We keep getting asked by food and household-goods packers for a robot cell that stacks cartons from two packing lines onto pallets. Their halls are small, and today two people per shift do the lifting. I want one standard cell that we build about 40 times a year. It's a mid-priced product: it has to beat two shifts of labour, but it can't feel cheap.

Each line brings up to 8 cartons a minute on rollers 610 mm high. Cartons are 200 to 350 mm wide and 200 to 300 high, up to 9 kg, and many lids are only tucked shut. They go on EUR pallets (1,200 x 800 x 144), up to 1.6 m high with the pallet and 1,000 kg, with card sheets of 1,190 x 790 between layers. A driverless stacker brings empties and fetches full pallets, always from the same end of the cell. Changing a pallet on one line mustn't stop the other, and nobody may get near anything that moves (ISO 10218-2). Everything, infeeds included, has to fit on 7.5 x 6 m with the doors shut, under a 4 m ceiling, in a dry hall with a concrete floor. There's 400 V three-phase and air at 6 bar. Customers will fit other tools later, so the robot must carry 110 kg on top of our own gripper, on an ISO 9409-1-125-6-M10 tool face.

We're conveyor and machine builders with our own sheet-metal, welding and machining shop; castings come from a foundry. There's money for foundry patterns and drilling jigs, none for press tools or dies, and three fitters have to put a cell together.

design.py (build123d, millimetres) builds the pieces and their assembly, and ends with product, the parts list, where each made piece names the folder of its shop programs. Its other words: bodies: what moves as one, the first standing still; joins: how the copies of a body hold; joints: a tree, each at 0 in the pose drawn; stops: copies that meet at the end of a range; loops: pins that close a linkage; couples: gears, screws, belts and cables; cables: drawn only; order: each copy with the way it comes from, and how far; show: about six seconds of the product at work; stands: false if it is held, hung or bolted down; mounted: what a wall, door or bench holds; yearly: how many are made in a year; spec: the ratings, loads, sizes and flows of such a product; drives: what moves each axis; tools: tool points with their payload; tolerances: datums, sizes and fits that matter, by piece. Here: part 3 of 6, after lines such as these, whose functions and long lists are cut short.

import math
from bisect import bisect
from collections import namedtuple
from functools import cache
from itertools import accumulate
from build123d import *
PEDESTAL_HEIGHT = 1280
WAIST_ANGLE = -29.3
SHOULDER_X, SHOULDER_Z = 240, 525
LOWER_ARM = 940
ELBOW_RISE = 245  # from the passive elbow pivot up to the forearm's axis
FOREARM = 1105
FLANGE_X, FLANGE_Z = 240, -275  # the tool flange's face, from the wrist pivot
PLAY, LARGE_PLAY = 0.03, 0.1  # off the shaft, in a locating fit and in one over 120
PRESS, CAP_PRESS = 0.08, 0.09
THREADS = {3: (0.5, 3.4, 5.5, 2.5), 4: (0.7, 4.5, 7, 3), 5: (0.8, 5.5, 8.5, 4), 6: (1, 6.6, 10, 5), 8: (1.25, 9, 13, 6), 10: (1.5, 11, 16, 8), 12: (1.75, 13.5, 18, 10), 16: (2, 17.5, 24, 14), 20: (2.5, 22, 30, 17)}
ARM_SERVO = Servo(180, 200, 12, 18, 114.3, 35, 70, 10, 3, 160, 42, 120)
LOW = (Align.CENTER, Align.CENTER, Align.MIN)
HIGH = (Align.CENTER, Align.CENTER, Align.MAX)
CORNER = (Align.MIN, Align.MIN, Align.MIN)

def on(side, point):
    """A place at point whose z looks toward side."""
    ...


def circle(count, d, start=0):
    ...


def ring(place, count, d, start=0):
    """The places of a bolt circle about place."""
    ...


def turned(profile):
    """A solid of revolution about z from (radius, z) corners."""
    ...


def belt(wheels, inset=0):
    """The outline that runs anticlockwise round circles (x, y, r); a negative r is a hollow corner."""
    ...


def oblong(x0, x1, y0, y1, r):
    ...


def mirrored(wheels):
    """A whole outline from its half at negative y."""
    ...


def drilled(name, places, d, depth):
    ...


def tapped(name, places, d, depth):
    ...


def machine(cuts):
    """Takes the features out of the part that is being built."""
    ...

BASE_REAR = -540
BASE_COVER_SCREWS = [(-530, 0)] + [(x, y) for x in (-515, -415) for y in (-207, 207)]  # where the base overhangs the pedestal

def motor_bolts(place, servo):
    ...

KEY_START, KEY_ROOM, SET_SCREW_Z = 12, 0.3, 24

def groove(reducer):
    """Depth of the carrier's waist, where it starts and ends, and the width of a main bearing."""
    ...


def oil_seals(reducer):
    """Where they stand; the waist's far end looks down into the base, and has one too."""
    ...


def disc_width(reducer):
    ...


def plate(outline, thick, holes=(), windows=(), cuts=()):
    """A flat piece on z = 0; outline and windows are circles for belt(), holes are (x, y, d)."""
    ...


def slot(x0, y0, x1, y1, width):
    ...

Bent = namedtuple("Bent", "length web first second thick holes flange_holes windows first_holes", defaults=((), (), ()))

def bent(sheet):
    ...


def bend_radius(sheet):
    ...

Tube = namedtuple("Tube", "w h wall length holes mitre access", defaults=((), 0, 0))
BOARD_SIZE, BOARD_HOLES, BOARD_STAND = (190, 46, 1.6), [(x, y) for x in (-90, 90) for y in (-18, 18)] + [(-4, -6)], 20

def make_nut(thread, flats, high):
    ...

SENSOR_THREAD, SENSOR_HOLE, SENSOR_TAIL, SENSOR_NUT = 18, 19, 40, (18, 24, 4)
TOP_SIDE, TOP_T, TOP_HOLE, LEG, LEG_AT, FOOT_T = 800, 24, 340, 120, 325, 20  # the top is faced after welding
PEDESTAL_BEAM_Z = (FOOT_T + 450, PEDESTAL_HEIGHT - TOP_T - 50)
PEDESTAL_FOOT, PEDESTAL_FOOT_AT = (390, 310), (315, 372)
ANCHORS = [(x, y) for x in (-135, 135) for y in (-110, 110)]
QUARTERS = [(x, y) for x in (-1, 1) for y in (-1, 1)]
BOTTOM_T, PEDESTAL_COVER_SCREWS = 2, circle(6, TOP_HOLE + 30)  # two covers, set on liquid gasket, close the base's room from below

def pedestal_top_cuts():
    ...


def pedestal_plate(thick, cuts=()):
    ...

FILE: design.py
def make_pedestal_top():
    return pedestal_plate(TOP_T, pedestal_top_cuts())


def make_pedestal_cover():
    """It comes off for the waist reducer's bolts and its grease drain."""
    return plate([(0, 0, TOP_HOLE / 2 + 27)], BOTTOM_T, [(x, y, THREADS[6][1]) for x, y in PEDESTAL_COVER_SCREWS])


def make_base_cover():
    return plate(oblong(BASE_REAR + 1, -TOP_SIDE / 2 - 0.5, -217, 217, 12), BOTTOM_T, [(x, y, THREADS[6][1]) for x, y in BASE_COVER_SCREWS])


@cache
def make_pedestal_foot():
    long, wide = PEDESTAL_FOOT
    return plate(oblong(-long / 2, long / 2, -wide / 2, wide / 2, 10), FOOT_T, [(x, y, 24) for x, y in ANCHORS])


@cache
def make_anchor(d, foot):
    """What stands over the floor of a chemical anchor through a foot, with washer and nut."""
    with BuildPart() as anchor:
        add(turned([(0, -foot), (d / 2, -foot), (d / 2, 0), (d, 0), (d, 3), (d / 2, 3), (d / 2, 1.6 * d), (0, 1.6 * d)]))
        with BuildSketch(Plane.XY.offset(3)):
            RegularPolygon(0.75 * d, 6, major_radius=False)
        extrude(amount=0.9 * d)
    return anchor.part


# ------------------------------------------------------------------ fence
FENCE_X, FENCE_Y, INNER_Y = (-3190, -1418, -68, 1587, 2630), 2605, 560
POST, POST_FOOT_T, FIX_Z = 60, 12, (700, 1650)
BAR, PANEL_BOTTOM, PANEL_TOP = 25, 118, 2470
PANEL_SCREW_Z = (170, 1000, FIX_Z[1], 2418)  # through the stiles into the posts
SWITCH_SCREW_Z, TONGUE_Z, TONGUE_SCREW_Z = (0, 110), 55, (30, 80)  # over the lower of FIX_Z; each pair of screws straddles the blade
PORTAL = FENCE_X[4] - FENCE_X[3]
POST_TOP, PORTAL_TOP = 2496, 2524
FENCE_POST = Tube(POST, POST, 2, POST_TOP - POST_FOOT_T, tuple((side, z - POST_FOOT_T, 5) for side in ("+X", "+Y") for z in (FIX_Z[0], *PANEL_SCREW_Z)))
STOP_BOX, STOP_BOX_FOOT, STOP_BOX_SCREWS = (40, 80, 40), 6, (-50, 50)  # for the stop buttons at the doors and the infeeds
STOP_BOX_Z, STOP_BOX_ENTRY = PANEL_SCREW_Z[1] + STOP_BOX_SCREWS[1], 22
PORTAL_HOLES = ((FIX_Z[0] + SWITCH_SCREW_Z[1], 5), (STOP_BOX_Z, 10), (STOP_BOX_Z + STOP_BOX_SCREWS[1], 5))
PORTAL_POST = FENCE_POST._replace(length=PORTAL_TOP - POST_FOOT_T, holes=(*FENCE_POST.holes, *((side, z - POST_FOOT_T, d) for side in ("+X", "+Y") for z, d in PORTAL_HOLES)))
PORTAL_BEAM = Tube(80, POST, 3, PORTAL + POST, (), 25)
WIRE, WIRE_PITCH, WIRE_ROWS = 4, 95, tuple(range(246, 2300, 400))
PANELS = {"Long": FENCE_X[1] - FENCE_X[0] - POST, "Short": FENCE_X[2] - FENCE_X[1] - POST, "Middle": FENCE_X[3] - FENCE_X[2] - POST, "Cabinet": 2 * INNER_Y - POST, "End": FENCE_Y - PORTAL / 2 - POST}

PANEL_RAILS = {name: Tube(BAR, BAR, 1.5, width) for name, width in PANELS.items()}
PANEL_STILE = Tube(BAR, BAR, 1.5, PANEL_TOP - PANEL_BOTTOM - 2 * BAR, tuple(("+X", z - PANEL_BOTTOM - BAR, 7) for z in PANEL_SCREW_Z), access=14)
HATCH_X, HATCH_Z = (72, 908), (365, 955)  # the opening for an infeed
HATCH_BAR, HATCH_STILE = Tube(BAR, BAR, 1.5, HATCH_X[1]), Tube(BAR, BAR, 1.5, HATCH_Z[1] - HATCH_Z[0])
DOOR_BAR, DOOR_GAP, DOOR_Z, DOOR_RAIL_Z = 30, 14, (92, 2488), 1050
DOOR_WIDTH = PORTAL - POST - 2 * DOOR_GAP
DOOR_STILE = Tube(DOOR_BAR, DOOR_BAR, 2, DOOR_Z[1] - DOOR_Z[0], tuple(("+Y", FIX_Z[0] + z - DOOR_Z[0], 5) for z in TONGUE_SCREW_Z))
DOOR_RAIL = Tube(DOOR_BAR, DOOR_BAR, 2, DOOR_WIDTH - 2 * DOOR_BAR)
TONGUE_X, SWITCH_FOOT = -DOOR_GAP - DOOR_BAR / 2, 8  # from the face of the post that the door shuts on
TONGUE_T, BLADE_T, SWITCH_HIGH = 6, 3, 32
DOOR_STOP = (DOOR_GAP + 24, 60, 8)  # takes the slam, so that the switch doesn't
HINGE_AXIS, HINGE_Z = (DOOR_GAP / 2, -POST / 2 - 9), (400, 2100)
MUTING_Z, MUTING_BOTTOM = 790, 540
MUTING_SCREWS = (-8, 8)  # one over the other, so that a knock can't turn the arm
MUTING_POST = Tube(40, 40, 2, 2000, tuple(("+Y", MUTING_Z - MUTING_BOTTOM + z, 5) for z in MUTING_SCREWS))


@cache
def make_post_foot():
    return plate(oblong(-85, 85, -48, 48, 6), POST_FOOT_T, [(-64, 0, 12), (64, 0, 12), (0, 0, 20)])


@cache
def make_door_stop():
    wide, high, thick = DOOR_STOP
    return plate(oblong(-wide, 0, -high / 2, high / 2, 2), thick)


PORTAL_MITRE = math.radians(PORTAL_BEAM.mitre)


@cache
def make_portal_end():
    slant = PORTAL_BEAM.w / math.cos(PORTAL_MITRE)
    return plate(oblong(2 - slant / 2, slant / 2 - 1, 1 - POST / 2, POST / 2 - 1, 4), 3)


@cache
def make_tube_cap(side, wall, thread=0):
    """A ribbed plug; the tube's end lies on z = 0."""
    with BuildPart() as cap:
        with BuildSketch():
            RectangleRounded(side, side, 2 * wall)
        extrude(amount=4)
        with BuildSketch():
            RectangleRounded(side - 2 * wall + CAP_PRESS, side - 2 * wall + CAP_PRESS, wall + CAP_PRESS / 2)
        extrude(amount=-26 if thread else -14)
        if thread:
            Hole(thread / 2)
    return cap.part


@cache
def make_mesh(width, bottom, top, stiles=True, hatch=False):
    """Welded wire mesh, lying against y = 0; its outer wires are welded to a panel's stiles."""
    count = round(width / WIRE_PITCH)
    with BuildPart() as mesh:
        with Locations(*[(x, WIRE / 2, bottom + 4) for x in [width * k / count for k in range(1, count)] + [BAR / 2, width - BAR / 2] * stiles]):
            Cylinder(WIRE / 2, top - bottom - 8, align=LOW)
        with Locations(*[on("+X", (8, 1.5 * WIRE - 0.6, z)) for z in WIRE_ROWS]):
            Cylinder(WIRE / 2, width - 16, align=LOW)
        if hatch:
            with Locations((HATCH_X[0] - 4, -10, HATCH_Z[0] - 4)):
                Box(HATCH_X[1] - HATCH_X[0] + 8, 30, HATCH_Z[1] - HATCH_Z[0] + 8, align=CORNER, mode=Mode.SUBTRACT)
    return mesh.part


@cache
def make_tapping_screw(length):
    return turned([(0, -length), (0.65, -length), (3.15, 5 - length), (3.15, 0), (6, 0), (6, 3), (4, 5.2), (0, 5.2)])


@cache
def make_hinge_half(fixed):
    """One half of a weld-on hinge; they meet on z = 0. The pin is headed, so the door can't be lifted off."""
    way = -1 if fixed else 1
    with BuildPart() as half:
        Cylinder(8, 50, align=HIGH if fixed else LOW)
        with Locations((way * 18, 6, way * 25)):
            Box(30, 6, 50)
        if fixed:
            add(turned([(0, 0), (4.95, 0), (4.95, 50.5), (7.5, 50.5), (7.5, 53), (0, 54)]))
        else:
            Cylinder(5, 50, align=LOW, mode=Mode.SUBTRACT)
    return half.part


@cache
def make_door_switch():
    """Interlock with guard locking, behind the door; the post's face lies on x = 0"""
    with BuildPart() as switch:
        with Locations((-SWITCH_FOOT, -10, -15)):
            Box(SWITCH_FOOT, 58, SWITCH_SCREW_Z[1] + 30, align=CORNER)
        with Locations((-46, 10, TONGUE_Z - SWITCH_HIGH / 2)):
            Box(46, 110, SWITCH_HIGH, align=CORNER)
        with Locations(*[on("+X", (0, 0, z)) for z in SWITCH_SCREW_Z]):
            Cylinder(3.5, 20, mode=Mode.SUBTRACT)
        with Locations((TONGUE_X, 26, TONGUE_Z)):  # wide enough for the arc that the tongue comes in on
            Box(24, 32, BLADE_T + 2, mode=Mode.SUBTRACT)
    return switch.part


@cache
def make_door_tongue():
    """The switch's actuator, on the inner face of the shut door's stile. At 2000 N each screw takes half, and the strap 175 MPa"""
    with BuildPart() as tongue:
        with Locations((TONGUE_X, TONGUE_T / 2, TONGUE_Z)):
            Box(24, TONGUE_T, TONGUE_SCREW_Z[1] - TONGUE_SCREW_Z[0] + 24)
        with Locations((TONGUE_X, 20, TONGUE_Z)):
            Box(16, 40, BLADE_T)
        with Locations(*[on("+Y", (TONGUE_X, 0, z)) for z in TONGUE_SCREW_Z]):
            Cylinder(3.5, 20, mode=Mode.SUBTRACT)
    return tongue.part


@cache
def make_stop_box():
    """It lies on z = 0, its length along y."""
    wide, long, deep = STOP_BOX
    with BuildPart() as box:
        Box(*STOP_BOX, align=LOW)
        fillet(box.edges().filter_by(Axis.Z), 4)
        add(plate(oblong(-wide / 2, wide / 2, -long / 2 - 20, long / 2 + 20, 4), STOP_BOX_FOOT, [(0, y, 7) for y in STOP_BOX_SCREWS]))
        with Locations((0, 0, deep)):
            Hole(11, 32)
        with Locations(on("-Y", (0, 0, STOP_BOX_ENTRY)), on("-Z", (0, 0, STOP_BOX_ENTRY))):  # a lead comes from below, or through the post
            Cylinder(3.5, long, align=LOW, mode=Mode.SUBTRACT)
    return box.part


@cache
def make_light_curtain():
    """The post's face lies on x = 0."""
    with BuildPart() as curtain:
        with Locations((0, -17, FIX_Z[0] - 50)):
            Box(BAR, 34, FIX_Z[1] - FIX_Z[0] + 80, align=CORNER)
        with Locations((0, -17, FIX_Z[0] + 20)):
            Box(40, 34, FIX_Z[1] - FIX_Z[0] - 40, align=CORNER)
        with Locations(*[on("+X", (0, 0, z)) for z in FIX_Z]):
            Cylinder(3.5, 60, mode=Mode.SUBTRACT)
    return curtain.part


@cache
def make_muting_arm():
    """It lies on z = 0 and runs along x."""
    with BuildPart() as arm:
        with Locations((-18, -17, 0)):
            Box(360, 34, BAR, align=CORNER)
        with Locations(*[(0, y) for y in MUTING_SCREWS]):
            Hole(3.5)
    return arm.part


@cache
def make_muting_lamp():
    """Its foot plugs the top of a muting post."""
    with BuildPart() as lamp:
        add(make_tube_cap(MUTING_POST.w, MUTING_POST.wall))
        Cylinder(18, 50, align=LOW)
        fillet(lamp.edges().sort_by(Axis.Z)[-1], 12)
    return lamp.part


# ------------------------------------------------------------------ rollers, chains
AXLE, AXLE_PLAY = 12, 0.6  # room for the laser's tolerance and the coat; plain stubs lie on the bottom of their holes
AXLE_HOLE = AXLE + AXLE_PLAY
AXLE_THREAD, COLLAR_D, COLLAR_T = 20, 24, 10

# ISO 606 roller chains: pitch, width over the pins, height of the plates; teeth of the sprockets, width and height of the guide
Chain = namedtuple("Chain", "size pitch width height teeth guide")
PALLET_CHAIN, CARTON_CHAIN = Chain("08B-1", 12.7, 17, 11.8, 11, (32, 16)), Chain("05B-1", 8, 8.6, 7.1, 13, (20, 6))
CHAIN_AT, GUIDE_PLAY = 21, 0.6  # the chain's plane, from the plate that carries its idlers

# One chain to a run of rollers: a guide holds one strand in all their sprockets, and two idlers wrap the other by 150 degrees round the
# gearmotor's, which slides in slots to tension it. x of the rollers and height of their axes, x and z of the gearmotor, z of the idlers
Run = namedtuple("Run", "chain rollers axis motor_x motor_z idler_z")
IDLERS, TAKE_UP = (-60, 60), 10
# Its four screws go in from the motor's side, into two nut bars behind the slots, so they are tightened with chain and guards on
GEARMOTOR_FLANGE, NUT_BARS, NUT_BAR_HOLES, NUT_BAR = (100, 140, 14), (-60, 60), (-36, 36), (90, 20, 8)
GEARMOTOR_SCREWS = [(x, y) for x in NUT_BAR_HOLES for y in NUT_BARS]

# Along z, between sides that stand span apart. stubs: the plain ends at -z and +z, 0 where the axle is tapped M8 and screwed to the side;
# the sprocket lies inset from the side at +z, on a neck that keeps the tube so far from the chain
Roller = namedtuple("Roller", "d span axle stubs chain inset neck", defaults=(None, CHAIN_AT, 4))


def pitch_radius(chain):
    return round(chain.pitch / 2 / math.sin(math.pi / chain.teeth), 1)


def chain_seat(chain):
    """Sprockets are drawn without their teeth, at the radius of the plates' inner edge"""
    return pitch_radius(chain) - chain.height / 2


def guide_reach(chain):
    """From the rollers' axes to the face of the guide."""
    return pitch_radius(chain) + chain.height / 2 + GUIDE_PLAY


@cache
def make_roller_shell(roller, play=0.05):
    """Tube, bearings and sprocket."""
    r, bore, end = roller.d / 2, roller.axle / 2 + play, roller.span / 2 - COLLAR_T - 10 * play
    outside = [(r, end)]
    if roller.chain:
        neck = roller.span / 2 - roller.inset - roller.chain.width / 2 - roller.neck
        outside = [(r, neck), (chain_seat(roller.chain), neck), (chain_seat(roller.chain), end)]
    return turned([(bore, -end), (r, -end), *outside, (bore, end)])


@cache
def make_roller_axle(roller):
    """A collar at each end holds the shell, and bears on the side."""
    half, collar, ends = roller.span / 2, COLLAR_D / 2, []
    for stub in roller.stubs:
        tip = [(collar, half - 1), (AXLE / 2, half - 1), (AXLE / 2, half + stub), (0, half + stub)] if stub else [(collar, half), (4, half), (4, half - AXLE_THREAD), (0, half - AXLE_THREAD)]
        ends.append([(roller.axle / 2, half - COLLAR_T), (collar, half - COLLAR_T), *tip])
    return turned([(r, -z) for r, z in ends[0][::-1]] + ends[1])


@cache
def make_roller(roller):
    with BuildPart() as piece:
        add([make_roller_axle(roller), make_roller_shell(roller, 0)])
    return piece.part


@cache
def make_chain(run):
    """A roller chain round its sprockets, as a plain band in the xz plane"""
    r = pitch_radius(run.chain)
    (first, last), (before, after) = [(run.rollers[k], run.axis, r) for k in (0, -1)], [(run.motor_x + x, run.idler_z, -r) for x in IDLERS]
    wheels = [first, before, (run.motor_x, run.motor_z, r), after, last]
    if run.motor_z > run.axis:
        wheels.reverse()
    with BuildPart() as chain:
        with BuildSketch(Plane.XZ):
            add(Face(belt(wheels, -run.chain.height / 2), [belt(wheels, run.chain.height / 2)]))
        extrude(amount=run.chain.width / 2, both=True)
    return chain.part


@cache
def make_chain_guide(chain, length):
    with BuildPart() as guide:
        Box(length, *chain.guide, align=LOW)
    return guide.part


def sprocket(chain, z):
    """The outline of a sprocket whose middle lies at z."""
    return [(10, z - chain.width / 2), (chain_seat(chain), z - chain.width / 2), (chain_seat(chain), z + chain.width / 2), (10, z + chain.width / 2)]


@cache
def make_idler(chain):
    """Its stud stands on z = 0."""
    return turned([(0, 16), (4, 16), (4, 0), (10, 0), *sprocket(chain, CHAIN_AT), (10, CHAIN_AT + 10), (0, CHAIN_AT + 10)])


@cache
def make_gearmotor():
    """A worm gearmotor's case, its flange on z = 0 and its output on the z axis; the motor points along -x."""
    wide, high, thick = GEARMOTOR_FLANGE
    with BuildPart() as unit:
        with Locations((0, 0, thick - 4)):
            Box(100, 100, 90, align=LOW)
        fillet(unit.edges(), 8)
        with BuildSketch():
            RectangleRounded(wide, high, 6)
            with Locations(*GEARMOTOR_SCREWS):
                Circle(THREADS[8][1] / 2, mode=Mode.SUBTRACT)
        extrude(amount=thick)
        with Locations(on("-X", (-46, 0, thick + 58))):
            add(turned([(0, 0), (44, 0), (44, 22), (58, 26), (58, 170), (62, 170), (62, 222), (50, 236), (0, 236)]))
            with Locations(*ring(Pos(0, 0, 32), 16, 116)):
                Box(3, 3, 132, align=LOW)
        Cylinder(10.05, 60, align=LOW, mode=Mode.SUBTRACT)
    return unit.part


@cache
def make_gearmotor_output(chain, wall):
    """Shaft and keyed sprocket, which reach through a wall."""
    middle = -wall - CHAIN_AT
    return turned([(0, middle - 10), (10, middle - 10), *sprocket(chain, middle), (10, 59), (0, 59)])


def nut_bar_cuts():
    return [tapped("motor screws", [Pos(x, 0, NUT_BAR[2]) for x in NUT_BAR_HOLES], 8, NUT_BAR[2])]


@cache
def make_nut_bar():
    with BuildPart() as bar:
        Box(*NUT_BAR, align=LOW)
        machine(nut_bar_cuts())
    return bar.part


def idler_holes(run):
    return [(run.motor_x + x, run.idler_z, THREADS[8][1]) for x in IDLERS]


def gearmotor_slots(run, hanging=False):
    """The slots for a gearmotor's screws, and the one that its sprocket goes through."""
    spots = [(*((y, x) if hanging else (x, y)), THREADS[8][1]) for x, y in GEARMOTOR_SCREWS] + [(0, 0, round(2 * pitch_radius(run.chain)) + 11)]
    return [slot(run.motor_x + x, run.motor_z + y - TAKE_UP, run.motor_x + x, run.motor_z + y + TAKE_UP, width) for x, y, width in spots]


SENSOR_LUG, SENSOR_RISE, SENSOR_NOSE = (40, 135, 4), 115, 16
CARTON_EYE_RISE = 76  # the lug's lower hole: on the infeeds the eye looks over the guide rail at a carton 100 high
REFLECTOR = (100, 50, 8)


@cache
def make_photo_eye(nose=SENSOR_NOSE):
    """It looks toward -z; its shoulder lies on z = 0."""
    return turned([(0, -nose), (SENSOR_THREAD / 2, -nose), (SENSOR_THREAD / 2, 0), (12, 0), (12, 4), (9, 4), (9, SENSOR_TAIL - 8), (5, SENSOR_TAIL), (0, SENSOR_TAIL)])


@cache
def make_eye_lug():
    wide, high, thick = SENSOR_LUG
    return plate(oblong(-wide / 2, wide / 2, 0, high, 2), thick, [(0, rise, SENSOR_HOLE) for rise in (CARTON_EYE_RISE, SENSOR_RISE)])


@cache
def make_reflector():
    with BuildPart() as reflector:
        Box(*REFLECTOR, align=LOW)
        fillet(reflector.edges().filter_by(Axis.Z), 4)
    return reflector.part


# ------------------------------------------------------------------ two-deck pallet station, about its middle; +y looks toward the arm
LINE_Y, DECK_X, DECK_LENGTH = 1535, -2255, 1850
UPPER_LEVEL, LOWER_LEVEL = 500, 115
IDLE_Y, DECK_DRIVE_Y, COVER_Y, COVER_T = -560, 605, 558, 2  # the inner faces of the sides, and of the cover over the chain
DECK_SIDE_Z, STAND_T, STAND_SCREWS, STAND_SCREW_Z, STAND_TOP, STAND_SILL = 325, 8, (-820, -540, 540, 820), 358, 378, 185
STAND_Y = DECK_DRIVE_Y - STAND_T  # the plate that carries both drives
DECK_TIE, DECK_TIES = Tube(40, 60, 3, STAND_Y - IDLE_Y - STAND_T), (-780, 0, 780)
LANES, LANE_T = (-400, 0, 400), 6
DECK_FOOT = (1600, 80, 10)
DECK_ANCHOR, DECK_ANCHORS, DECK_JACKS, JACK_LENGTH = 12, (-760, 100, 760), (-710, 150, 710), 25  # each foot is levelled on its jack screws, packed and anchored
DECK_ROLLER = Roller(60, DECK_DRIVE_Y - IDLE_Y, 17, (0, 0), PALLET_CHAIN, CHAIN_AT + STAND_T)
LANE_ROLLER = Roller(50, 190, AXLE, (LANE_T, LANE_T))
LANE_DRIVE_ROLLER = Roller(LANE_ROLLER.d, STAND_Y - LANES[-1] + LANE_ROLLER.span / 2, 17, (LANE_T, 0), PALLET_CHAIN)
LANE_PITCH = 23 * PALLET_CHAIN.pitch  # whole links, where both strands touch the sprockets
DECK_RUN = Run(PALLET_CHAIN, tuple(125 * k for k in range(-7, 8)), UPPER_LEVEL - DECK_ROLLER.d / 2, -300, 225, 300)
LANE_RUN = Run(PALLET_CHAIN, tuple(LANE_PITCH * k for k in range(-3, 4)), LOWER_LEVEL - LANE_ROLLER.d / 2, LANE_PITCH, DECK_RUN.motor_z, 150)
DECK_GUIDE = DECK_RUN.rollers[-1] - DECK_RUN.rollers[0]
DECK_SIDE = Bent(DECK_LENGTH, 190, 50, 50, 4, (*((x, DECK_RUN.axis - DECK_SIDE_Z, THREADS[8][1]) for x in DECK_RUN.rollers), *((x, STAND_SCREW_Z - DECK_SIDE_Z, THREADS[8][1]) for x in STAND_SCREWS)))
DECK_TOP, COVER_SCREWS, COVER_SCREW_Y = DECK_SIDE_Z + DECK_SIDE.web, (-810, -310, 310, 810), 635
DECK_DRIVE_SIDE = DECK_SIDE._replace(flange_holes=tuple((x, COVER_SCREW_Y - DECK_DRIVE_Y, THREADS[6][1]) for x in COVER_SCREWS))
DECK_EYE_X, LANE_EYE_X, LANE_EYE_Z = -700, 700, LOWER_LEVEL + 12  # they stop a full pallet at the exit, and an empty one before the lift

# Under each light curtain, a low beam from each post to a reflector on the station watches the aisles and the empty pallets' lane
CURTAINS = ((-3140, 2395, 708), (-1690, 2425, 660))  # x, and y of the outer and the inner post
BEAM_Z = 290  # 31 over an empty pallet, 175 over the lane's rollers and 150 under the deck's
BEAM_X = [x + POST / 2 + SENSOR_RISE for x, _, _ in CURTAINS]

# The cover hangs down between the rollers, and the guard closes the chains' room below it and at both ends
COVER_BOTTOM, GUARD_HALF, GUARD_FIX_Z = 430, DECK_LENGTH / 2 + 5, (100, 320)
DECK_COVER = Bent(DECK_LENGTH, DECK_TOP + COVER_T - COVER_BOTTOM, 0, DECK_DRIVE_Y + DECK_SIDE.second - COVER_Y, COVER_T, (), tuple((x, COVER_SCREW_Y - COVER_Y, THREADS[6][1]) for x in COVER_SCREWS),
                  [slot(x, 0, x, DECK_RUN.axis - COVER_BOTTOM, DECK_ROLLER.d + 6) for x in DECK_RUN.rollers])
GUARD_Y, GUARD_MIDDLE = COVER_Y - COVER_T, (DECK_TIE.w + DECK_TOP) / 2
_guard_holes = tuple((z - GUARD_MIDDLE, STAND_Y + STAND_T / 2 - GUARD_Y, THREADS[4][1]) for z in GUARD_FIX_Z)
DECK_GUARD = Bent(DECK_TOP - DECK_TIE.w, 2 * GUARD_HALF, 57, 57, COVER_T, (), _guard_holes,
                  [oblong(COVER_BOTTOM + 5 - GUARD_MIDDLE, DECK_TOP, 22, 2 * GUARD_HALF - 22, 5),
                   *(slot(-GUARD_MIDDLE, GUARD_HALF + x, LANE_RUN.axis - GUARD_MIDDLE, GUARD_HALF + x, LANE_ROLLER.d + 6) for x in LANE_RUN.rollers)], _guard_holes)


@cache
def make_deck_side():
    return bent(DECK_SIDE)


@cache
def make_deck_drive_side():
    return bent(DECK_DRIVE_SIDE)


@cache
def make_deck_cover():
    return bent(DECK_COVER)


@cache
def make_deck_guard():
    return bent(DECK_GUARD)


def deck_stand_cuts():
    return [tapped("side screws", [Pos(x, STAND_SCREW_Z, STAND_T) for x in STAND_SCREWS], 8, STAND_T)]


@cache
def make_deck_stand():
    half = [(875, 5, 5), (875, STAND_TOP - 5, 5), (480, STAND_TOP - 5, 5), (455, STAND_SILL + 20, -20)]
    windows = [[(way * abs(x - DECK_X), BEAM_Z, 20) for x in BEAM_X] for way in (-1, 1)]  # for the low beams
    return plate(half + [(-x, y, r) for x, y, r in half[::-1]], STAND_T, [(way * LANE_EYE_X, LANE_EYE_Z, SENSOR_HOLE) for way in (-1, 1)], windows, deck_stand_cuts())


def deck_foot_cuts():
    thick = DECK_FOOT[2]
    return [drilled("anchors", [Pos(x, 0, thick) for x in DECK_ANCHORS], DECK_ANCHOR + 2, thick), tapped("jack screws", [Pos(x, 0, thick) for x in DECK_JACKS], 12, thick)]


@cache
def make_deck_foot():
    with BuildPart() as foot:
        Box(*DECK_FOOT, align=LOW)
        machine(deck_foot_cuts())
    return foot.part


def deck_drive_stand_cuts():
    edges = [on(side, (way * (GUARD_HALF - COVER_T), z, STAND_T / 2)) for side, way in (("-X", -1), ("+X", 1)) for z in GUARD_FIX_Z]
    return [*deck_stand_cuts(), tapped("guard screws", edges, 4, 12)]


@cache
def make_deck_drive_stand():
    """Leads pass under its ends."""
    end, sill = GUARD_HALF - COVER_T - 5, DECK_TIE.w
    half = [(873, 5, 5), (888, sill - 10, -10), (end, sill + 5, 5), (end, STAND_TOP - 5, 5)]
    holes = [*idler_holes(DECK_RUN), *idler_holes(LANE_RUN), *((x, LANE_RUN.axis, THREADS[8][1]) for x in LANE_RUN.rollers)]
    return plate(half + [(-x, y, r) for x, y, r in half[::-1]], STAND_T, holes, gearmotor_slots(DECK_RUN) + gearmotor_slots(LANE_RUN), deck_drive_stand_cuts())


def slotted(length, bottom, top, thick, axles, level, holes=()):
    """A flat side with open slots that rollers drop into."""
    with BuildPart() as side:
        add(plate(oblong(-length / 2, length / 2, bottom, top, 3), thick, holes))
        with BuildSketch():
            with Locations(*[(x, level + AXLE_PLAY / 2 + 30) for x in axles]):
                SlotCenterToCenter(60, AXLE_HOLE, rotation=90)
        extrude(amount=thick, mode=Mode.SUBTRACT)
    return side.part


@cache
def make_lane_rail():
    return slotted(DECK_LENGTH, DECK_TIE.w, LOWER_LEVEL - 6, LANE_T, LANE_RUN.rollers, LANE_RUN.axis)


# ------------------------------------------------------------------ lifting build station, about its middle, drawn raised
LIFT_X, LIFT_Y, LIFT_COLUMN = -425, 1500, (845, 720)
LIFT_SHIFT = LIFT_Y - LINE_Y  # the line's middle, which the sides are measured from
LIFT_DRIVE_Y, LIFT_BOTTOM, LIFT_TOP, LIFT_T, LIFT_DRIVE_T = 634, 400, UPPER_LEVEL + 15, 4, 8
LIFT_ROLLER = Roller(50, LIFT_DRIVE_Y - IDLE_Y, 17, (0, 0), PALLET_CHAIN)
LIFT_RUN = Run(PALLET_CHAIN, tuple(8 * PALLET_CHAIN.pitch * (k + 0.5) for k in range(-8, 8)), UPPER_LEVEL - LIFT_ROLLER.d / 2, -185, 600, 530)
LIFT_GUIDE = LIFT_RUN.rollers[-1] - LIFT_RUN.rollers[0]
LIFT_STROKE, LIFT_BEAM_Z = UPPER_LEVEL - LOWER_LEVEL, 450
LIFT_BEAM = Tube(80, 60, 4, 2 * LIFT_COLUMN[1] - 90, tuple(("+X", z, THREADS[10][1]) for z in (25, 2 * LIFT_COLUMN[1] - 115)))
LIFT_LENGTH = 2 * LIFT_COLUMN[0] - LIFT_BEAM.h
LIFT_BEARER = Tube(40, 100, 4, LIFT_LENGTH)
PALLET_STOP, PALLET_STOP_X = Bent(1100, 39, 65, 0, 4, ()), 850  # on the front beam; the face that the pallet runs against
LIFT_EYES = (265, 740)  # the first signals a pallet coming in or gone, the second one at the stop

# Two covers and the hood between them are welded together, and screwed to the outside of the drive side
HOOD_HALF, HOOD_TOP, LIFT_COVER_Z, LIFT_COVER_SCREW_Z = 95, 685, 495, 505
LIFT_COVER_Y, LIFT_COVER_TOP = LIFT_DRIVE_Y + LIFT_DRIVE_T + COVER_T, LIFT_TOP + 7
LIFT_COVER_ENDS = {"Short": (2 - LIFT_LENGTH / 2, LIFT_RUN.motor_x - HOOD_HALF), "Long": (LIFT_RUN.motor_x + HOOD_HALF, LIFT_LENGTH / 2 - 2)}
LIFT_COVERS = {name: Bent(b - a, LIFT_COVER_TOP - LIFT_COVER_Z, 0, LIFT_COVER_Y - COVER_Y, COVER_T, tuple((way * ((b - a) / 2 - 40), LIFT_COVER_SCREW_Z - LIFT_COVER_Z, THREADS[6][1]) for way in (-1, 1)))
               for name, (a, b) in LIFT_COVER_ENDS.items()}
LIFT_COVER_SCREWS = [sum(LIFT_COVER_ENDS[name]) / 2 + x for name, cover in LIFT_COVERS.items() for x, _, _ in cover.holes]
LIFT_HOOD = Bent(HOOD_TOP - LIFT_COVER_TOP, 2 * HOOD_HALF, LIFT_DRIVE_Y - COVER_Y, LIFT_DRIVE_Y - COVER_Y, COVER_T, ())
RAM_HOUSING, COLUMN_PORT = (30, 85), (45, 25)  # behind the guide rod; y and z of the oil port


def lift_roller_holes():
    return [(x, LIFT_RUN.axis, THREADS[8][1]) for x in LIFT_RUN.rollers]


@cache
def make_lift_side():
    return plate(oblong(-LIFT_LENGTH / 2, LIFT_LENGTH / 2, LIFT_BOTTOM + 10, LIFT_TOP, 3), LIFT_T, lift_roller_holes())


def lift_drive_side_cuts():
    return [tapped("cover screws", [Pos(x, LIFT_COVER_SCREW_Z, LIFT_DRIVE_T) for x in LIFT_COVER_SCREWS], 6, LIFT_DRIVE_T)]


@cache
def make_lift_drive_side():
    """Its ear carries the gearmotor, which stays clear of the floor when the lift is down."""
    body = oblong(-LIFT_LENGTH / 2, LIFT_LENGTH / 2, LIFT_BOTTOM, LIFT_TOP, 3)
    left, right = LIFT_RUN.motor_x - HOOD_HALF + 1, LIFT_RUN.motor_x + HOOD_HALF - 1
    ear = [(right + 4, LIFT_TOP + 4, -4), (right - 4, HOOD_TOP - 4, 4), (left + 4, HOOD_TOP - 4, 4), (left - 4, LIFT_TOP + 4, -4)]
    return plate(body[:3] + ear + body[3:], LIFT_DRIVE_T, lift_roller_holes() + idler_holes(LIFT_RUN), gearmotor_slots(LIFT_RUN), lift_drive_side_cuts())


@cache
def make_short_lift_cover():
    return bent(LIFT_COVERS["Short"])


@cache
def make_long_lift_cover():
    return bent(LIFT_COVERS["Long"])


@cache
def make_lift_hood():
    return bent(LIFT_HOOD)


@cache
def make_hood_lid():
    return plate(oblong(-HOOD_HALF, HOOD_HALF, 0, LIFT_HOOD.first, 4), COVER_T)


@cache
def make_pallet_stop():
    return bent(PALLET_STOP)


@cache
def make_lift_column():
    """A guide rod in an open channel, which looks toward -y. In the housing behind it a ram of 40 lifts a chain over a sheave, through half the stroke."""
    low, high = LIFT_BEAM_Z - LIFT_STROKE - LIFT_BEAM.w / 2 - 5, LIFT_BEAM_Z + LIFT_BEAM.w / 2 + 5
    with BuildPart() as column:
        with Locations((0, 20)):
            Box(130, 150, 12, align=LOW)
            with GridLocations(108, 120, 2, 2):  # for anchors
                Hole(6)
        Box(84, 60, 590, align=LOW)
        with Locations((0, sum(RAM_HOUSING) / 2)):
            Box(72, RAM_HOUSING[1] - RAM_HOUSING[0], 580, align=LOW)
        with Locations((0, -6, 12)):
            Box(72, 60, 568, align=LOW, mode=Mode.SUBTRACT)
        with Locations((0, 30, 12)):  # for the carriage's lug
            Box(14, 24, high, align=LOW, mode=Mode.SUBTRACT)
        add(turned([(0, 0), (18, 0), (18, low), (12, low), (12, high), (18, high), (18, 600), (0, 600)]))
    return column.part


@cache
def make_lift_carriage():
    """The column's moving part, with a lug that hangs on the chain and a tongue that goes into the beam."""
    with BuildPart() as carriage:
        with Locations((0, -10.5)):
            Box(LIFT_BEAM.h + 4, 69, LIFT_BEAM.w + 10)
        with Locations((0, 30)):
            Box(12, 20, 40)
        with BuildSketch(Plane.XZ.offset(45)):
            with Locations((0, 0.4)):
                RectangleRounded(LIFT_BEAM.h - 8.8, LIFT_BEAM.w - 8.8, 5)
        extrude(amount=55)
        Cylinder(12.05, 100, mode=Mode.SUBTRACT)
        with Locations((0, -70, LIFT_BEAM.w / 2)):
            Cylinder(5, 30, align=HIGH, mode=Mode.SUBTRACT)
    return carriage.part


VALVE_COILS = [(x, 0, 300) for x in (-35, 25)]  # the tops of the lowering valve's and the blocking valve's
PUMP_FLANGE, PUMP_SCREWS = on("+X", (62.5, 0, 170)), circle(4, 145, 45)


@cache
def make_lift_pump():
    """Tank, pump, valves and flow divider. The oil returns through two spring-closed seat valves in series; either alone holds the lift."""
    with BuildPart() as pump:
        Box(135, 190, 10, align=LOW)
        Box(125, 170, 260, align=LOW)
        with Locations(*VALVE_COILS):
            Cylinder(16, 50, align=HIGH)
        with Locations(*[PUMP_FLANGE * Pos(x, y) for x, y in PUMP_SCREWS]):
            Cylinder(4, 14, align=HIGH, mode=Mode.SUBTRACT)
    return pump.part


@cache
def make_lift_motor():
    with BuildPart() as motor:
        add(turned([(0, 0), (50, 0), (50, 16), (60, 20), (60, 130), (64, 130), (64, 170), (52, 182), (0, 182)]))
        with Locations((-66, 0, 80)):
            Box(24, 70, 70)
        add(plate(oblong(-62, 62, -62, 62, 10), 8, [(x, y, THREADS[8][1]) for x, y in PUMP_SCREWS]))
    return motor.part


# ------------------------------------------------------------------ carton infeeds, about their middle; +y looks toward the magazine
INFEED_X, INFEED_Y, INFEED_LENGTH, INFEED_SPAN, INFEED_T = 2352, 1058, 2200, 736, 3
INFEED_LEVEL, INFEED_BOTTOM, INFEED_WEB = 610, 395, 222
INFEED_ROLLER = Roller(40, INFEED_SPAN, AXLE, (8, 8), CARTON_CHAIN, neck=20)
INFEED_AXIS, INFEED_ROLLERS = INFEED_LEVEL - INFEED_ROLLER.d / 2, tuple(7 * CARTON_CHAIN.pitch * k for k in range(-19, 20))
INFEED_RUNS = [Run(CARTON_CHAIN, rollers, INFEED_AXIS, rollers[4], 475, 545) for rollers in (INFEED_ROLLERS[:17], INFEED_ROLLERS[17:])]
INFEED_GUIDE = INFEED_ROLLERS[-1] - INFEED_ROLLERS[0]
BRAKE_ROLLERS = INFEED_ROLLERS[14:16]
INFEED_EYES = (-640, -110)  # a row is at the stop; a carton waits in the second zone
INFEED_STAY, INFEED_STAYS, STAY_Z, STAY_SCREWS = (INFEED_SPAN, 90, 12), (-700, -190, 200, 500), 465, (-32, 0, 32)
INFEED_LEGS, INFEED_LEG_BOTTOM, LEG_SCREW_Z = (-1020, -100, 1066), 88, (300, 345)
INFEED_TIE, INFEED_LEG = Tube(50, 50, 2, INFEED_SPAN), Tube(50, 50, 2, INFEED_BOTTOM - INFEED_LEG_BOTTOM, tuple(("+Y", z - INFEED_LEG_BOTTOM, 5) for z in LEG_SCREW_Z))
INFEED_LEG_Y = INFEED_SPAN / 2 - 29
INFEED_BRACE = Tube(40, 40, 2, 2 * INFEED_LEG_Y - 50)
GUARD_SCREWS, GUARD_SCREW_Y, GUARD_T = (-1000, -400, 400, 1000), 20, 2
GUIDE_AT, GUIDE_Y, GUIDE_Z, GUIDE_FIX_Z = (-45, 420, 890), 178, 665, 500
BRACKET_PLATE_T, BRACKET_PLATE_SCREWS = 5, [(x, 462) for x in (-16, 16)]
LEG_PLATE_T = 8
INFEED_HOLES = [*((x, GUIDE_FIX_Z, THREADS[8][1]) for x in GUIDE_AT), *((x + dx, z, THREADS[6][1]) for x in GUIDE_AT for dx, z in BRACKET_PLATE_SCREWS),
                *((x, STAY_Z + z, THREADS[6][1]) for x in INFEED_STAYS for z in STAY_SCREWS)]
STOP_SCREWS, STOP_SCREW_Z = (-100, 100), 540
GUIDE_RAIL = (1250, 30, 8)
GUIDE_MIDDLE = (GUIDE_AT[0] + GUIDE_AT[2]) / 2 + 40
GUIDE_REACH = INFEED_SPAN / 2 + INFEED_T + BRACKET_PLATE_T - GUIDE_Y - GUIDE_RAIL[2]
GUIDE_TAIL = 84 + GUIDE_Y - 100  # the bracket is 84 deep; the rest lets the rails close to 200

# The chains run in a closed room. Its case stands on the stays and the guard comes down to meet it, 2.4 clear of the rollers' necks;
# the frame's ends close it, and a well with a screwed lid lies under each gearmotor's sprocket
CASE_LENGTH, CASE_WIDE, CASE_Z, CASE_NOTCH, CASE_GAP = INFEED_LENGTH - 2 * INFEED_T - 2, 2 * CHAIN_AT, STAY_Z + INFEED_STAY[1] / 2, 31, 0.5
GUARD_TOP, CASE_SCREW_Y = INFEED_BOTTOM + INFEED_WEB + GUARD_T, 15
CHAIN_GUARD = Bent(CASE_LENGTH, CASE_WIDE + 45, GUARD_TOP - INFEED_AXIS - CASE_GAP, 18, GUARD_T, [(x, CASE_WIDE + GUARD_SCREW_Y, THREADS[6][1]) for x in GUARD_SCREWS],
                   first_holes=[(x, GUARD_TOP - INFEED_AXIS, CASE_NOTCH) for x in INFEED_ROLLERS])
SPROCKET_WELL = Bent(CASE_WIDE, 156, 100, 100, GUARD_T, ())
WELL_Z, LID_SCREWS = CASE_Z - CASE_GAP - SPROCKET_WELL.first, [(x, 535) for x in (-35, 35)]


def chain_case(hand):
    """Its web is the floor, its flange the wall."""
    holes = [(hand * x, CASE_SCREW_Y, THREADS[6][1]) for x in INFEED_STAYS]
    windows = [oblong(hand * run.motor_x - 74, hand * run.motor_x + 74, 11, 2 * CASE_WIDE, 3) for run in INFEED_RUNS]
    wall = [(x, INFEED_AXIS - CASE_Z, CASE_NOTCH) for x in INFEED_ROLLERS] + [(hand * run.motor_x + x, z - CASE_Z, 5) for run in INFEED_RUNS for x, z in LID_SCREWS]
    return Bent(CASE_LENGTH, CASE_WIDE - CASE_GAP, INFEED_AXIS - CASE_GAP - CASE_Z, 0, GUARD_T, holes, (), windows, wall)


def infeed_drive_side(hand):
    """hand: 1 for the near infeed, -1 for the far one, which is its mirror image."""
    moved = lambda circles: [(-hand * x, z - INFEED_BOTTOM, size) for x, z, size in circles]
    holes = [(x, INFEED_AXIS + AXLE_PLAY / 2, AXLE_HOLE) for x in INFEED_ROLLERS] + INFEED_HOLES + [hole for run in INFEED_RUNS for hole in idler_holes(run)]
    return Bent(INFEED_LENGTH, INFEED_WEB, 0, 40, INFEED_T, moved(holes), [(x, GUARD_SCREW_Y, THREADS[6][1]) for x in GUARD_SCREWS], [moved(cut) for run in INFEED_RUNS for cut in gearmotor_slots(run, True)])


@cache
def make_infeed_side():
    return slotted(INFEED_LENGTH, INFEED_BOTTOM, INFEED_LEVEL - 2, INFEED_T, INFEED_ROLLERS, INFEED_AXIS, INFEED_HOLES)


def make_infeed_drive_side():
    return bent(infeed_drive_side(1))


def make_far_drive_side():
    return bent(infeed_drive_side(-1))


def infeed_stay_cuts():
    long, high, thick = INFEED_STAY
    return [tapped("screws", [on(side, (way * long / 2, y, thick / 2)) for side, way in (("-X", -1), ("+X", 1)) for y in STAY_SCREWS], 6, 15),
            tapped("case screw", [on("+Y", (long / 2 - CASE_WIDE + CASE_SCREW_Y, high / 2, thick / 2))], 6, 12)]


@cache
def make_infeed_stay():
    with BuildPart() as stay:
        Box(*INFEED_STAY, align=LOW)
        machine(infeed_stay_cuts())
    return stay.part


@cache
def make_infeed_end():
    """Its ear, at +x, closes the chains' room."""
    half, top = INFEED_SPAN / 2, INFEED_LEVEL - 8
    body = oblong(-half, half, INFEED_BOTTOM + 60, top, 1)
    ear = [(half - 1, GUARD_TOP - 1, 1), (half - CASE_WIDE + 1, GUARD_TOP - 1, 1), (half - CASE_WIDE - 2, top + 2, -2)]
    return plate(body[:2] + ear + body[3:], INFEED_T, [(x, STOP_SCREW_Z, THREADS[6][1]) for x in STOP_SCREWS])


def carton_stop_cuts():
    return [tapped("screws", [Pos(x, STOP_SCREW_Z, 8) for x in STOP_SCREWS], 6, 8)]


@cache
def make_carton_stop():
    return plate(oblong(-190, 190, 440, 800, 12), 8, cuts=carton_stop_cuts())


@cache
def make_chain_guard():
    return bent(CHAIN_GUARD)


def make_chain_case():
    return bent(chain_case(1))


def make_far_chain_case():
    return bent(chain_case(-1))


@cache
def make_sprocket_well():
    return bent(SPROCKET_WELL)


@cache
def make_well_lid():
    return plate(oblong(-SPROCKET_WELL.web / 2, SPROCKET_WELL.web / 2, WELL_Z, 560, 4), INFEED_T, [(x, z, 7) for x, z in LID_SCREWS])


@cache
def make_leg_plate():
    """Ties the head of a leg to the side above it."""
    half = [(21, 274, 4), (29, INFEED_BOTTOM - 20, -4), (31, INFEED_BOTTOM - 14, 2), (32, INFEED_BOTTOM - 1, 1)]
    return plate(half + [(-x, y, r) for x, y, r in half[::-1]], LEG_PLATE_T, [(0, z, 7) for z in LEG_SCREW_Z])


@cache
def make_bracket_plate():
    return plate(oblong(-30, 30, 442, 578, 4), BRACKET_PLATE_T, [(0, GUIDE_FIX_Z, THREADS[8][1]), *((x, z, THREADS[6][1]) for x, z in BRACKET_PLATE_SCREWS)])


@cache
def make_rail_cap():
    """The rail's end lies on x = 0."""
    _, high, thick = GUIDE_RAIL
    with BuildPart() as cap:
        Box(40, high + 4, thick + 4)
        fillet(cap.faces().sort_by(Axis.X)[-1].edges().filter_by(Axis.Y), 5)
        Box(20, high - CAP_PRESS, thick - CAP_PRESS, align=(Align.MAX, Align.CENTER, Align.CENTER), mode=Mode.SUBTRACT)
    return cap.part


@cache
def make_levelling_foot():
    return turned([(0, 0), (45, 0), (45, 8), (16, 22), (8, 26), (8, 125), (0, 125)])


@cache
def make_guide_bracket():
    """Bracket, knob and rod of a side guide; its plate's face lies on y = 0, the rod runs toward +y."""
    with BuildPart() as bracket:
        with BuildSketch(Plane.YZ):
            Polygon((0, GUIDE_FIX_Z - 20), (0, 578), (-30, 578), (-52, 600), (-52, 682), (-84, 682), (-84, 575), (-60, 525), (-22, GUIDE_FIX_Z - 20), align=None)
        extrude(amount=18, both=True)
        with Locations((0, -68, 682)):
            add(turned([(0, 0), (6, 0), (6, 22), (20, 26), (20, 40), (0, 40)]))
        with Locations(on("+Y", (0, -GUIDE_TAIL, GUIDE_Z))):
            Cylinder(6, GUIDE_REACH + GUIDE_TAIL, align=LOW)
        with Locations(on("+Y", (0, GUIDE_REACH, GUIDE_Z))):
            Cylinder(3, 16, align=HIGH, mode=Mode.SUBTRACT)
        with Locations(on("+Y", (0, 0, GUIDE_FIX_Z))):
            Cylinder(4, 18, align=HIGH, mode=Mode.SUBTRACT)
    return bracket.part

def guide_rail_cuts():
    return [drilled("screws", [Pos(x - GUIDE_MIDDLE, 0, GUIDE_RAIL[2]) for x in GUIDE_AT], THREADS[6][1], GUIDE_RAIL[2])]


@cache
def make_guide_rail():
    with BuildPart() as rail:
        Box(*GUIDE_RAIL, align=LOW)
        machine(guide_rail_cuts())
    return rail.part


# ------------------------------------------------------------------ slip-sheet magazine, about its middle
MAGAZINE_X, SHEET, SHEET_STACK, MAGAZINE_LEVEL = 1900, (1190, 790), 470, 630
CORNER_GUIDE = Bent(520, 130, 130, 0, 3, ())
FLARE, FLARE_ANGLE, FLARE_NOTCH = 70, 15, 20  # the lead-in at the top of each leg
MAGAZINE_POST = Tube(50, 50, 2, 1070 - POST_FOOT_T)
MAGAZINE_POST_AT = (SHEET[0] / 2 + 8 + 25, 352)
MAGAZINE_RAIL, MAGAZINE_TIE = Tube(60, 40, 2, 2 * MAGAZINE_POST_AT[0] - 50), Tube(60, 40, 2, 2 * MAGAZINE_POST_AT[1] - 50)
MAGAZINE_RAIL_Z = (340, MAGAZINE_LEVEL - 3 - 30)


@cache
def make_corner_guide():
    t, r, top = CORNER_GUIDE.thick, bend_radius(CORNER_GUIDE), CORNER_GUIDE.length / 2
    with BuildPart() as flare:
        with BuildSketch(Plane.YZ.offset(top)):
            with Locations((FLARE_NOTCH, 0)):
                Rectangle(CORNER_GUIDE.web - FLARE_NOTCH, t, align=(Align.MIN, Align.MIN))
        revolve(axis=Axis((top, 0, -r), (0, 1, 0)), revolution_arc=FLARE_ANGLE)
        extrude(flare.faces().filter_by(GeomType.PLANE).sort_by(Axis.X)[-1], FLARE)
    with BuildPart() as guide:
        add([bent(CORNER_GUIDE), flare.part, mirror(flare.part, Plane((0, 0, 0), z_dir=(0, 1, -1)), mode=Mode.PRIVATE)])
    return guide.part


def make_magazine_tray():
    return plate(oblong(-SHEET[0] / 2, SHEET[0] / 2, -SHEET[1] / 2, SHEET[1] / 2, 12), 3, (), [oblong(x - 220, x + 220, -250, 250, 40) for x in (-280, 280)])


# ------------------------------------------------------------------ cabinet, its door's face on x = 0
CABINET_X, CABINET = -1830, (380, 990, 2030)
ENTRY_X, ENTRY_RISE, GLAND_Z = 275, 8, 70
PANEL_AT, PANEL_SCREWS = on("-X", (0, -20, 1188)), [(x, y) for x in (-108, 108) for y in (-182, 182)]
BUTTONS = [on("-X", (0, y, z)) for y, z in ((-296, 1173), *((y, z) for y in (261, 329, 397) for z in (1165, 1235)))]  # the stop button first


def make_cabinet():
    deep, wide, high = CABINET
    with BuildPart() as cabinet:
        with Locations((22, -wide / 2, 0)):
            Box(deep - 22, wide, high, align=CORNER)
        fillet(cabinet.edges().filter_by(Axis.Z), 4)
        with Locations((0, 6 - wide / 2, 104)):  # door
            Box(22, wide - 12, high - 110, align=CORNER)
        chamfer(cabinet.faces().sort_by(Axis.X)[0].edges(), 3)
        with Locations(*[on("-X", (0, -445, z)) for z in (300, 1910)]):  # locks
            Cylinder(14, 6, align=LOW)
        with Locations(*[(ENTRY_X, side * wide / 2, GLAND_Z) for side in (-1, 1)]):  # cable entries with strain relief
            Box(110, 2 * ENTRY_RISE, 30)
        with Locations((deep, 0, GLAND_Z)):
            Box(2 * ENTRY_RISE, wide - 70, 30)
        with Locations((12, 20 - wide / 2, 120)):
            Box(deep - 16, wide - 40, high - 140, align=CORNER, mode=Mode.SUBTRACT)
        with Locations(*BUTTONS):
            Cylinder(11, 12, align=HIGH, mode=Mode.SUBTRACT)
        with Locations(*[PANEL_AT * Pos(x, y) for x, y in PANEL_SCREWS]):
            Cylinder(2, 12, align=HIGH, mode=Mode.SUBTRACT)
    return cabinet.part


def make_touch_panel():
    with BuildPart() as panel:
        Box(240, 390, 8, align=LOW)
        with Locations((0, 0, 8)):
            Box(190, 320, 1.5, align=HIGH, mode=Mode.SUBTRACT)
        with Locations(*PANEL_SCREWS):
            Hole(THREADS[4][1] / 2)
    return panel.part


STOP_COLLAR = (22.5, 70, 1.5)


@cache
def make_button(d, rise):
    return turned([(0, -30), (11, -30), (11, 0), (16, 0), (16, rise / 2), (d / 2, rise / 2), (d / 2, rise - 3), (d / 2 - 4, rise), (0, rise)])


# ------------------------------------------------------------------ driverless stacker, from the face of its mast
STACKER, STACKER_SKIRT, STACKER_HOOD = (-4895, 1465), 130, 1165
STACKER_BODY = mirrored([(-215, -235, 130), (-110, -345, 20)])


def make_stacker_chassis():
    with BuildPart() as chassis:
        with BuildSketch():
            add(Face(belt(mirrored([(-225, -250, 165), (-20, -400, 20)]))))
        extrude(amount=STACKER_SKIRT, dir=(0, 0, 1))
        chamfer(chassis.faces().sort_by(Axis.Z)[-1].edges(), 14)
        with Locations((-90, -385, 100)):
            Box(90, 770, 1840, align=CORNER)
        with Locations(*[(-30, -300, z) for z in (400, 1200)]):
            Box(30, 600, 660, align=CORNER, mode=Mode.SUBTRACT)
        with Locations(*[(-10, y + 35 - 75, 28) for y in (-190, 190)]):  # forks
            Box(1180, 150, 66, align=CORNER)
        with Locations((-150, 35, 1800)):
            Box(120, 110, 130, align=LOW)
            Box(80, 80, 420, align=LOW)
        with Locations((-190, 35, 2190)):  # navigation scanner
            Box(150, 170, 100, align=LOW)
            Cylinder(45, 170, align=LOW)
            with Locations((0, 0, 170)):
                Box(120, 130, 35, align=LOW)
        with Locations((-180, -130, 1215)):  # display
            Box(90, 330, 240, align=CORNER)
    return chassis.part


def stacker_shell(height, edge):
    with BuildPart() as shell:
        with BuildSketch():
            add(Face(belt(STACKER_BODY)))
        extrude(amount=height, dir=(0, 0, 1))
        if edge:
            fillet(shell.faces().sort_by(Axis.Z)[-1].edges(), edge)
    return shell.part


def make_stacker_hood():
    return stacker_shell(STACKER_HOOD - STACKER_SKIRT, 0)


def make_stacker_top():
    return stacker_shell(50, 15)


@cache
def make_stacker_lamp():
    with BuildPart() as lamp:
        Box(50, 14, 480)
        fillet(lamp.edges().filter_by(Axis.Y), 10)
    return lamp.part


# ------------------------------------------------------------------ goods
PALLET = (1200, 800, 144)
BIG_CARTON, SMALL_CARTON, TOP_SHEET = (390, 298, 300), (355, 245, 200), 3
BIG_LAYER_CARTON = (BIG_CARTON[1], BIG_CARTON[0], BIG_CARTON[2])


@cache
def make_pallet():
    """EN 13698-1."""
    long, wide, high = PALLET
    with BuildPart() as pallet:
        for y, width in ((-350, 100), (0, 145), (350, 100)):
            with Locations((0, y)):
                Box(long, width, 22, align=LOW)
            with Locations(*[(x, y, 22) for x in (-527.5, 0, 527.5)]):
                Box(145, width, 78, align=LOW)
        with Locations(*[(x, 0, 100) for x in (-527.5, 0, 527.5)]):
            Box(145, wide, 22, align=LOW)
        for y, width in ((-327.5, 145), (-163.75, 100), (0, 145), (163.75, 100), (327.5, 145)):
            with Locations((0, y, high - 22)):
                Box(long, width, 22, align=LOW)
    return pallet.part


@cache
def make_cartons(carton, along, across):
    """Cartons that stand close together."""
    with BuildPart() as one:
        Box(*carton, align=LOW)
        chamfer(one.edges(), 4)
    with BuildPart() as block:
        with GridLocations(carton[0], carton[1], along, across):
            add(one.part)
    return block.part


def make_sheet_stack():
    with BuildPart() as stack:
        Box(*SHEET, SHEET_STACK, align=LOW)
    return stack.part


@cache
def make_top_sheet():
    with BuildPart() as sheet:
        Box(*SHEET, TOP_SHEET, align=LOW)
    return sheet.part


@cache
def make_standoff():
    return make_nut(3, 5.5, BOARD_STAND)


# ------------------------------------------------------------------ where each copy stands, what it moves with and when it goes in
AT, BODIES, JOINS, ORDER, MOUNTED = {}, {"frame": []}, [], [], []
JOINTS, LOOPS, COUPLES, DRIVES, STOPS, MOTORS = [], [], [], [], [], {}
UP, DOWN, FLIP = (0, 0, 1), (0, 0, -1), Rot(180, 0, 0)

BASE = Pos(0, 0, PEDESTAL_HEIGHT)
TURRET = BASE * Rot(0, 0, WAIST_ANGLE)
SHOULDER = TURRET * Pos(SHOULDER_X, 0, SHOULDER_Z)
ELBOW = SHOULDER * Pos(0, 0, LOWER_ARM)
FORE = ELBOW * Pos(0, 0, ELBOW_RISE)
WRIST = FORE * Pos(FOREARM, 0, 0)
TOOL = WRIST * Pos(FLANGE_X, 0, FLANGE_Z)


def point(place, *local):
    return [round(v, 4) for v in (place * Pos(*local)).position]


def way(place, direction=UP):
    return [round(v, 7) for v in (place * Pos(direction)).position - place.position]


def copies(body, name, *places):
    """Adds copies of a piece to a body, and gives their names."""
    before = len(AT.setdefault(name, []))
    AT[name] += places
    names = [f"{name}-{before + k + 1}" for k in range(len(places))]
    BODIES.setdefault(body, []).extend(names)
    return names


def place_of(copy):
    name, number = copy.rsplit("-", 1)
    return AT[name][int(number) - 1]


def put(steps, names, place, travel, direction=UP):
    steps.append({"put": list(names), "from": way(place, direction), "travel": travel})


def fit(steps, body, name, place, travel, direction=UP):
    """One copy, which comes in along a direction of its own place."""
    put(steps, copies(body, name, place), place, travel, direction)
    return f"{name}-{len(AT[name])}"


def fit_all(steps, body, name, places, travel, direction=UP):
    """Copies that come in side by side."""
    names = copies(body, name, *places)
    put(steps, names, places[0], travel, direction)
    return names


def screws(steps, body, d, length, places, clear=5):
    return fit_all(steps, body, f"Screw M{d}x{length}", places, length + clear)


def bring(steps, name, built, place, travel, direction=UP):
    """Puts in what was built aside."""
    steps.append({"group": name, "steps": built})
    put(steps, ["@" + name], place, travel, direction)


def join(how, names, *others):
    JOINS.extend([name, other, how] for name in ([names] if isinstance(names, str) else names) for other in others)


def joint(name, kind, fixed, moving, place, span=None, **more):
    JOINTS.append({"name": name, "type": kind, "on": fixed, "moves": moving, "at": point(place, 0, 0, 0), "axis": way(place), **({"range": list(span)} if span else {}), **more})


def drive(name, by, rated, peak, speed, brake=True):
    DRIVES.append({"joint": name, "by": list(by), "rated": rated, "peak": peak, "speed": speed, "brake": brake})


def geared(follows, driven_by, ratio, between, **more):
    COUPLES.append({"follows": follows, "drive": driven_by, "ratio": ratio, "between": list(between), **more})


def plan_pedestal():
    for sx, sy in QUARTERS:
        at = Pos(sx * PEDESTAL_FOOT_AT[0], sy * PEDESTAL_FOOT_AT[1])
        foot = fit(ORDER, "frame", "Pedestal foot", at, 50)
        MOUNTED.extend([foot, *fit_all(ORDER, "frame", "Anchor", [at * Pos(x, y, FOOT_T) for x, y in ANCHORS], 60)])
        join("weld", fit(ORDER, "frame", "Pedestal leg", Pos(sx * LEG_AT, sy * LEG_AT, FOOT_T), 50), foot)
    for angle, legs in ((0, (1, 3)), (90, (3, 4)), (180, (4, 2)), (270, (2, 1))):
        beams = fit_all(ORDER, "frame", "Pedestal beam", [Rot(0, 0, angle) * on("+X", (LEG / 2 - LEG_AT, -LEG_AT, z)) for z in PEDESTAL_BEAM_Z], 130, (0, -1, 0))
        join("weld", beams, *(f"Pedestal leg-{k}" for k in legs))
    join("weld", fit(ORDER, "frame", "Pedestal top", BASE * Pos(0, 0, -TOP_T), 50), *(f"Pedestal leg-{k}" for k in (1, 2, 3, 4)))


def reducer_parts(joint_name, reducer, case_body, case, carrier_body, carrier):
    """The copies of one reducer, its case first."""
    _, low, high, width = groove(reducer)
    return [
        *copies(case_body, joint_name + " reducer case", case),
        *copies(carrier_body, joint_name + " reducer carrier", carrier),
        *copies(case_body, joint_name + " main bearing", case * Pos(0, 0, low), case * Pos(0, 0, high - width)),
        *copies(carrier_body, joint_name + " cycloid disc", *(carrier * Pos(0, 0, low + width + 0.5 + k * (disc_width(reducer) + 1)) for k in (0, 1))),
        *copies(case_body, joint_name + " oil seal", *(case * Pos(0, 0, z) for z in oil_seals(reducer))),
    ]


def case_bolts(reducer, case):
    return ring(case * Pos(0, 0, reducer.near) * FLIP, *reducer.case_bolts[::2])


def plan_motor(name, size, servo, body, place, gear, gear_place, turn, bolt_length, travel):
    """A servo motor with its gear on the shaft; gives stator, rotor and gear."""
    built, rotor_body, rotor_place = [], name + " rotor", place * Rot(0, 0, turn)
    MOTORS[name] = body, place * Rot(0, 0, 180), servo
    parts = [*copies(body, size + " stator", MOTORS[name][1]), *copies(rotor_body, size + " rotor", rotor_place),
             *copies(body, size + " brake", place * Pos(0, 0, servo.body - 47)), *copies(body, size + " encoder", place * Pos(0, 0, servo.body))]
    put(built, parts, place, 10)
    wheel = copies(rotor_body, gear, gear_place or rotor_place)[0]
    put(built, [wheel], place, servo.reach + 5, DOWN)
    length = 5 if servo is ARM_SERVO else 6
    fit(built, rotor_body, f"Set screw M5x{length}", rotor_place * on("+X", ((servo.shaft - PLAY) / 2 + servo.rise + length, 0, -SET_SCREW_Z)), 12)
    bring(ORDER, name + " motor", built, place, travel)
    for seat in motor_bolts(place * Pos(0, 0, servo.plate), servo):
        fit(ORDER, body, f"Screw M{servo.bolt}x{bolt_length}", seat, servo.body + servo.cap + bolt_length)
    joint(rotor_body, "hinge", body, rotor_body, place)
    return parts[0], parts[1], wheel


def meshing(teeth_count, motor_angle):
    """The turn of a pinion that shows a gap to the centre gear."""
    return motor_angle + 180 + 180 / teeth_count
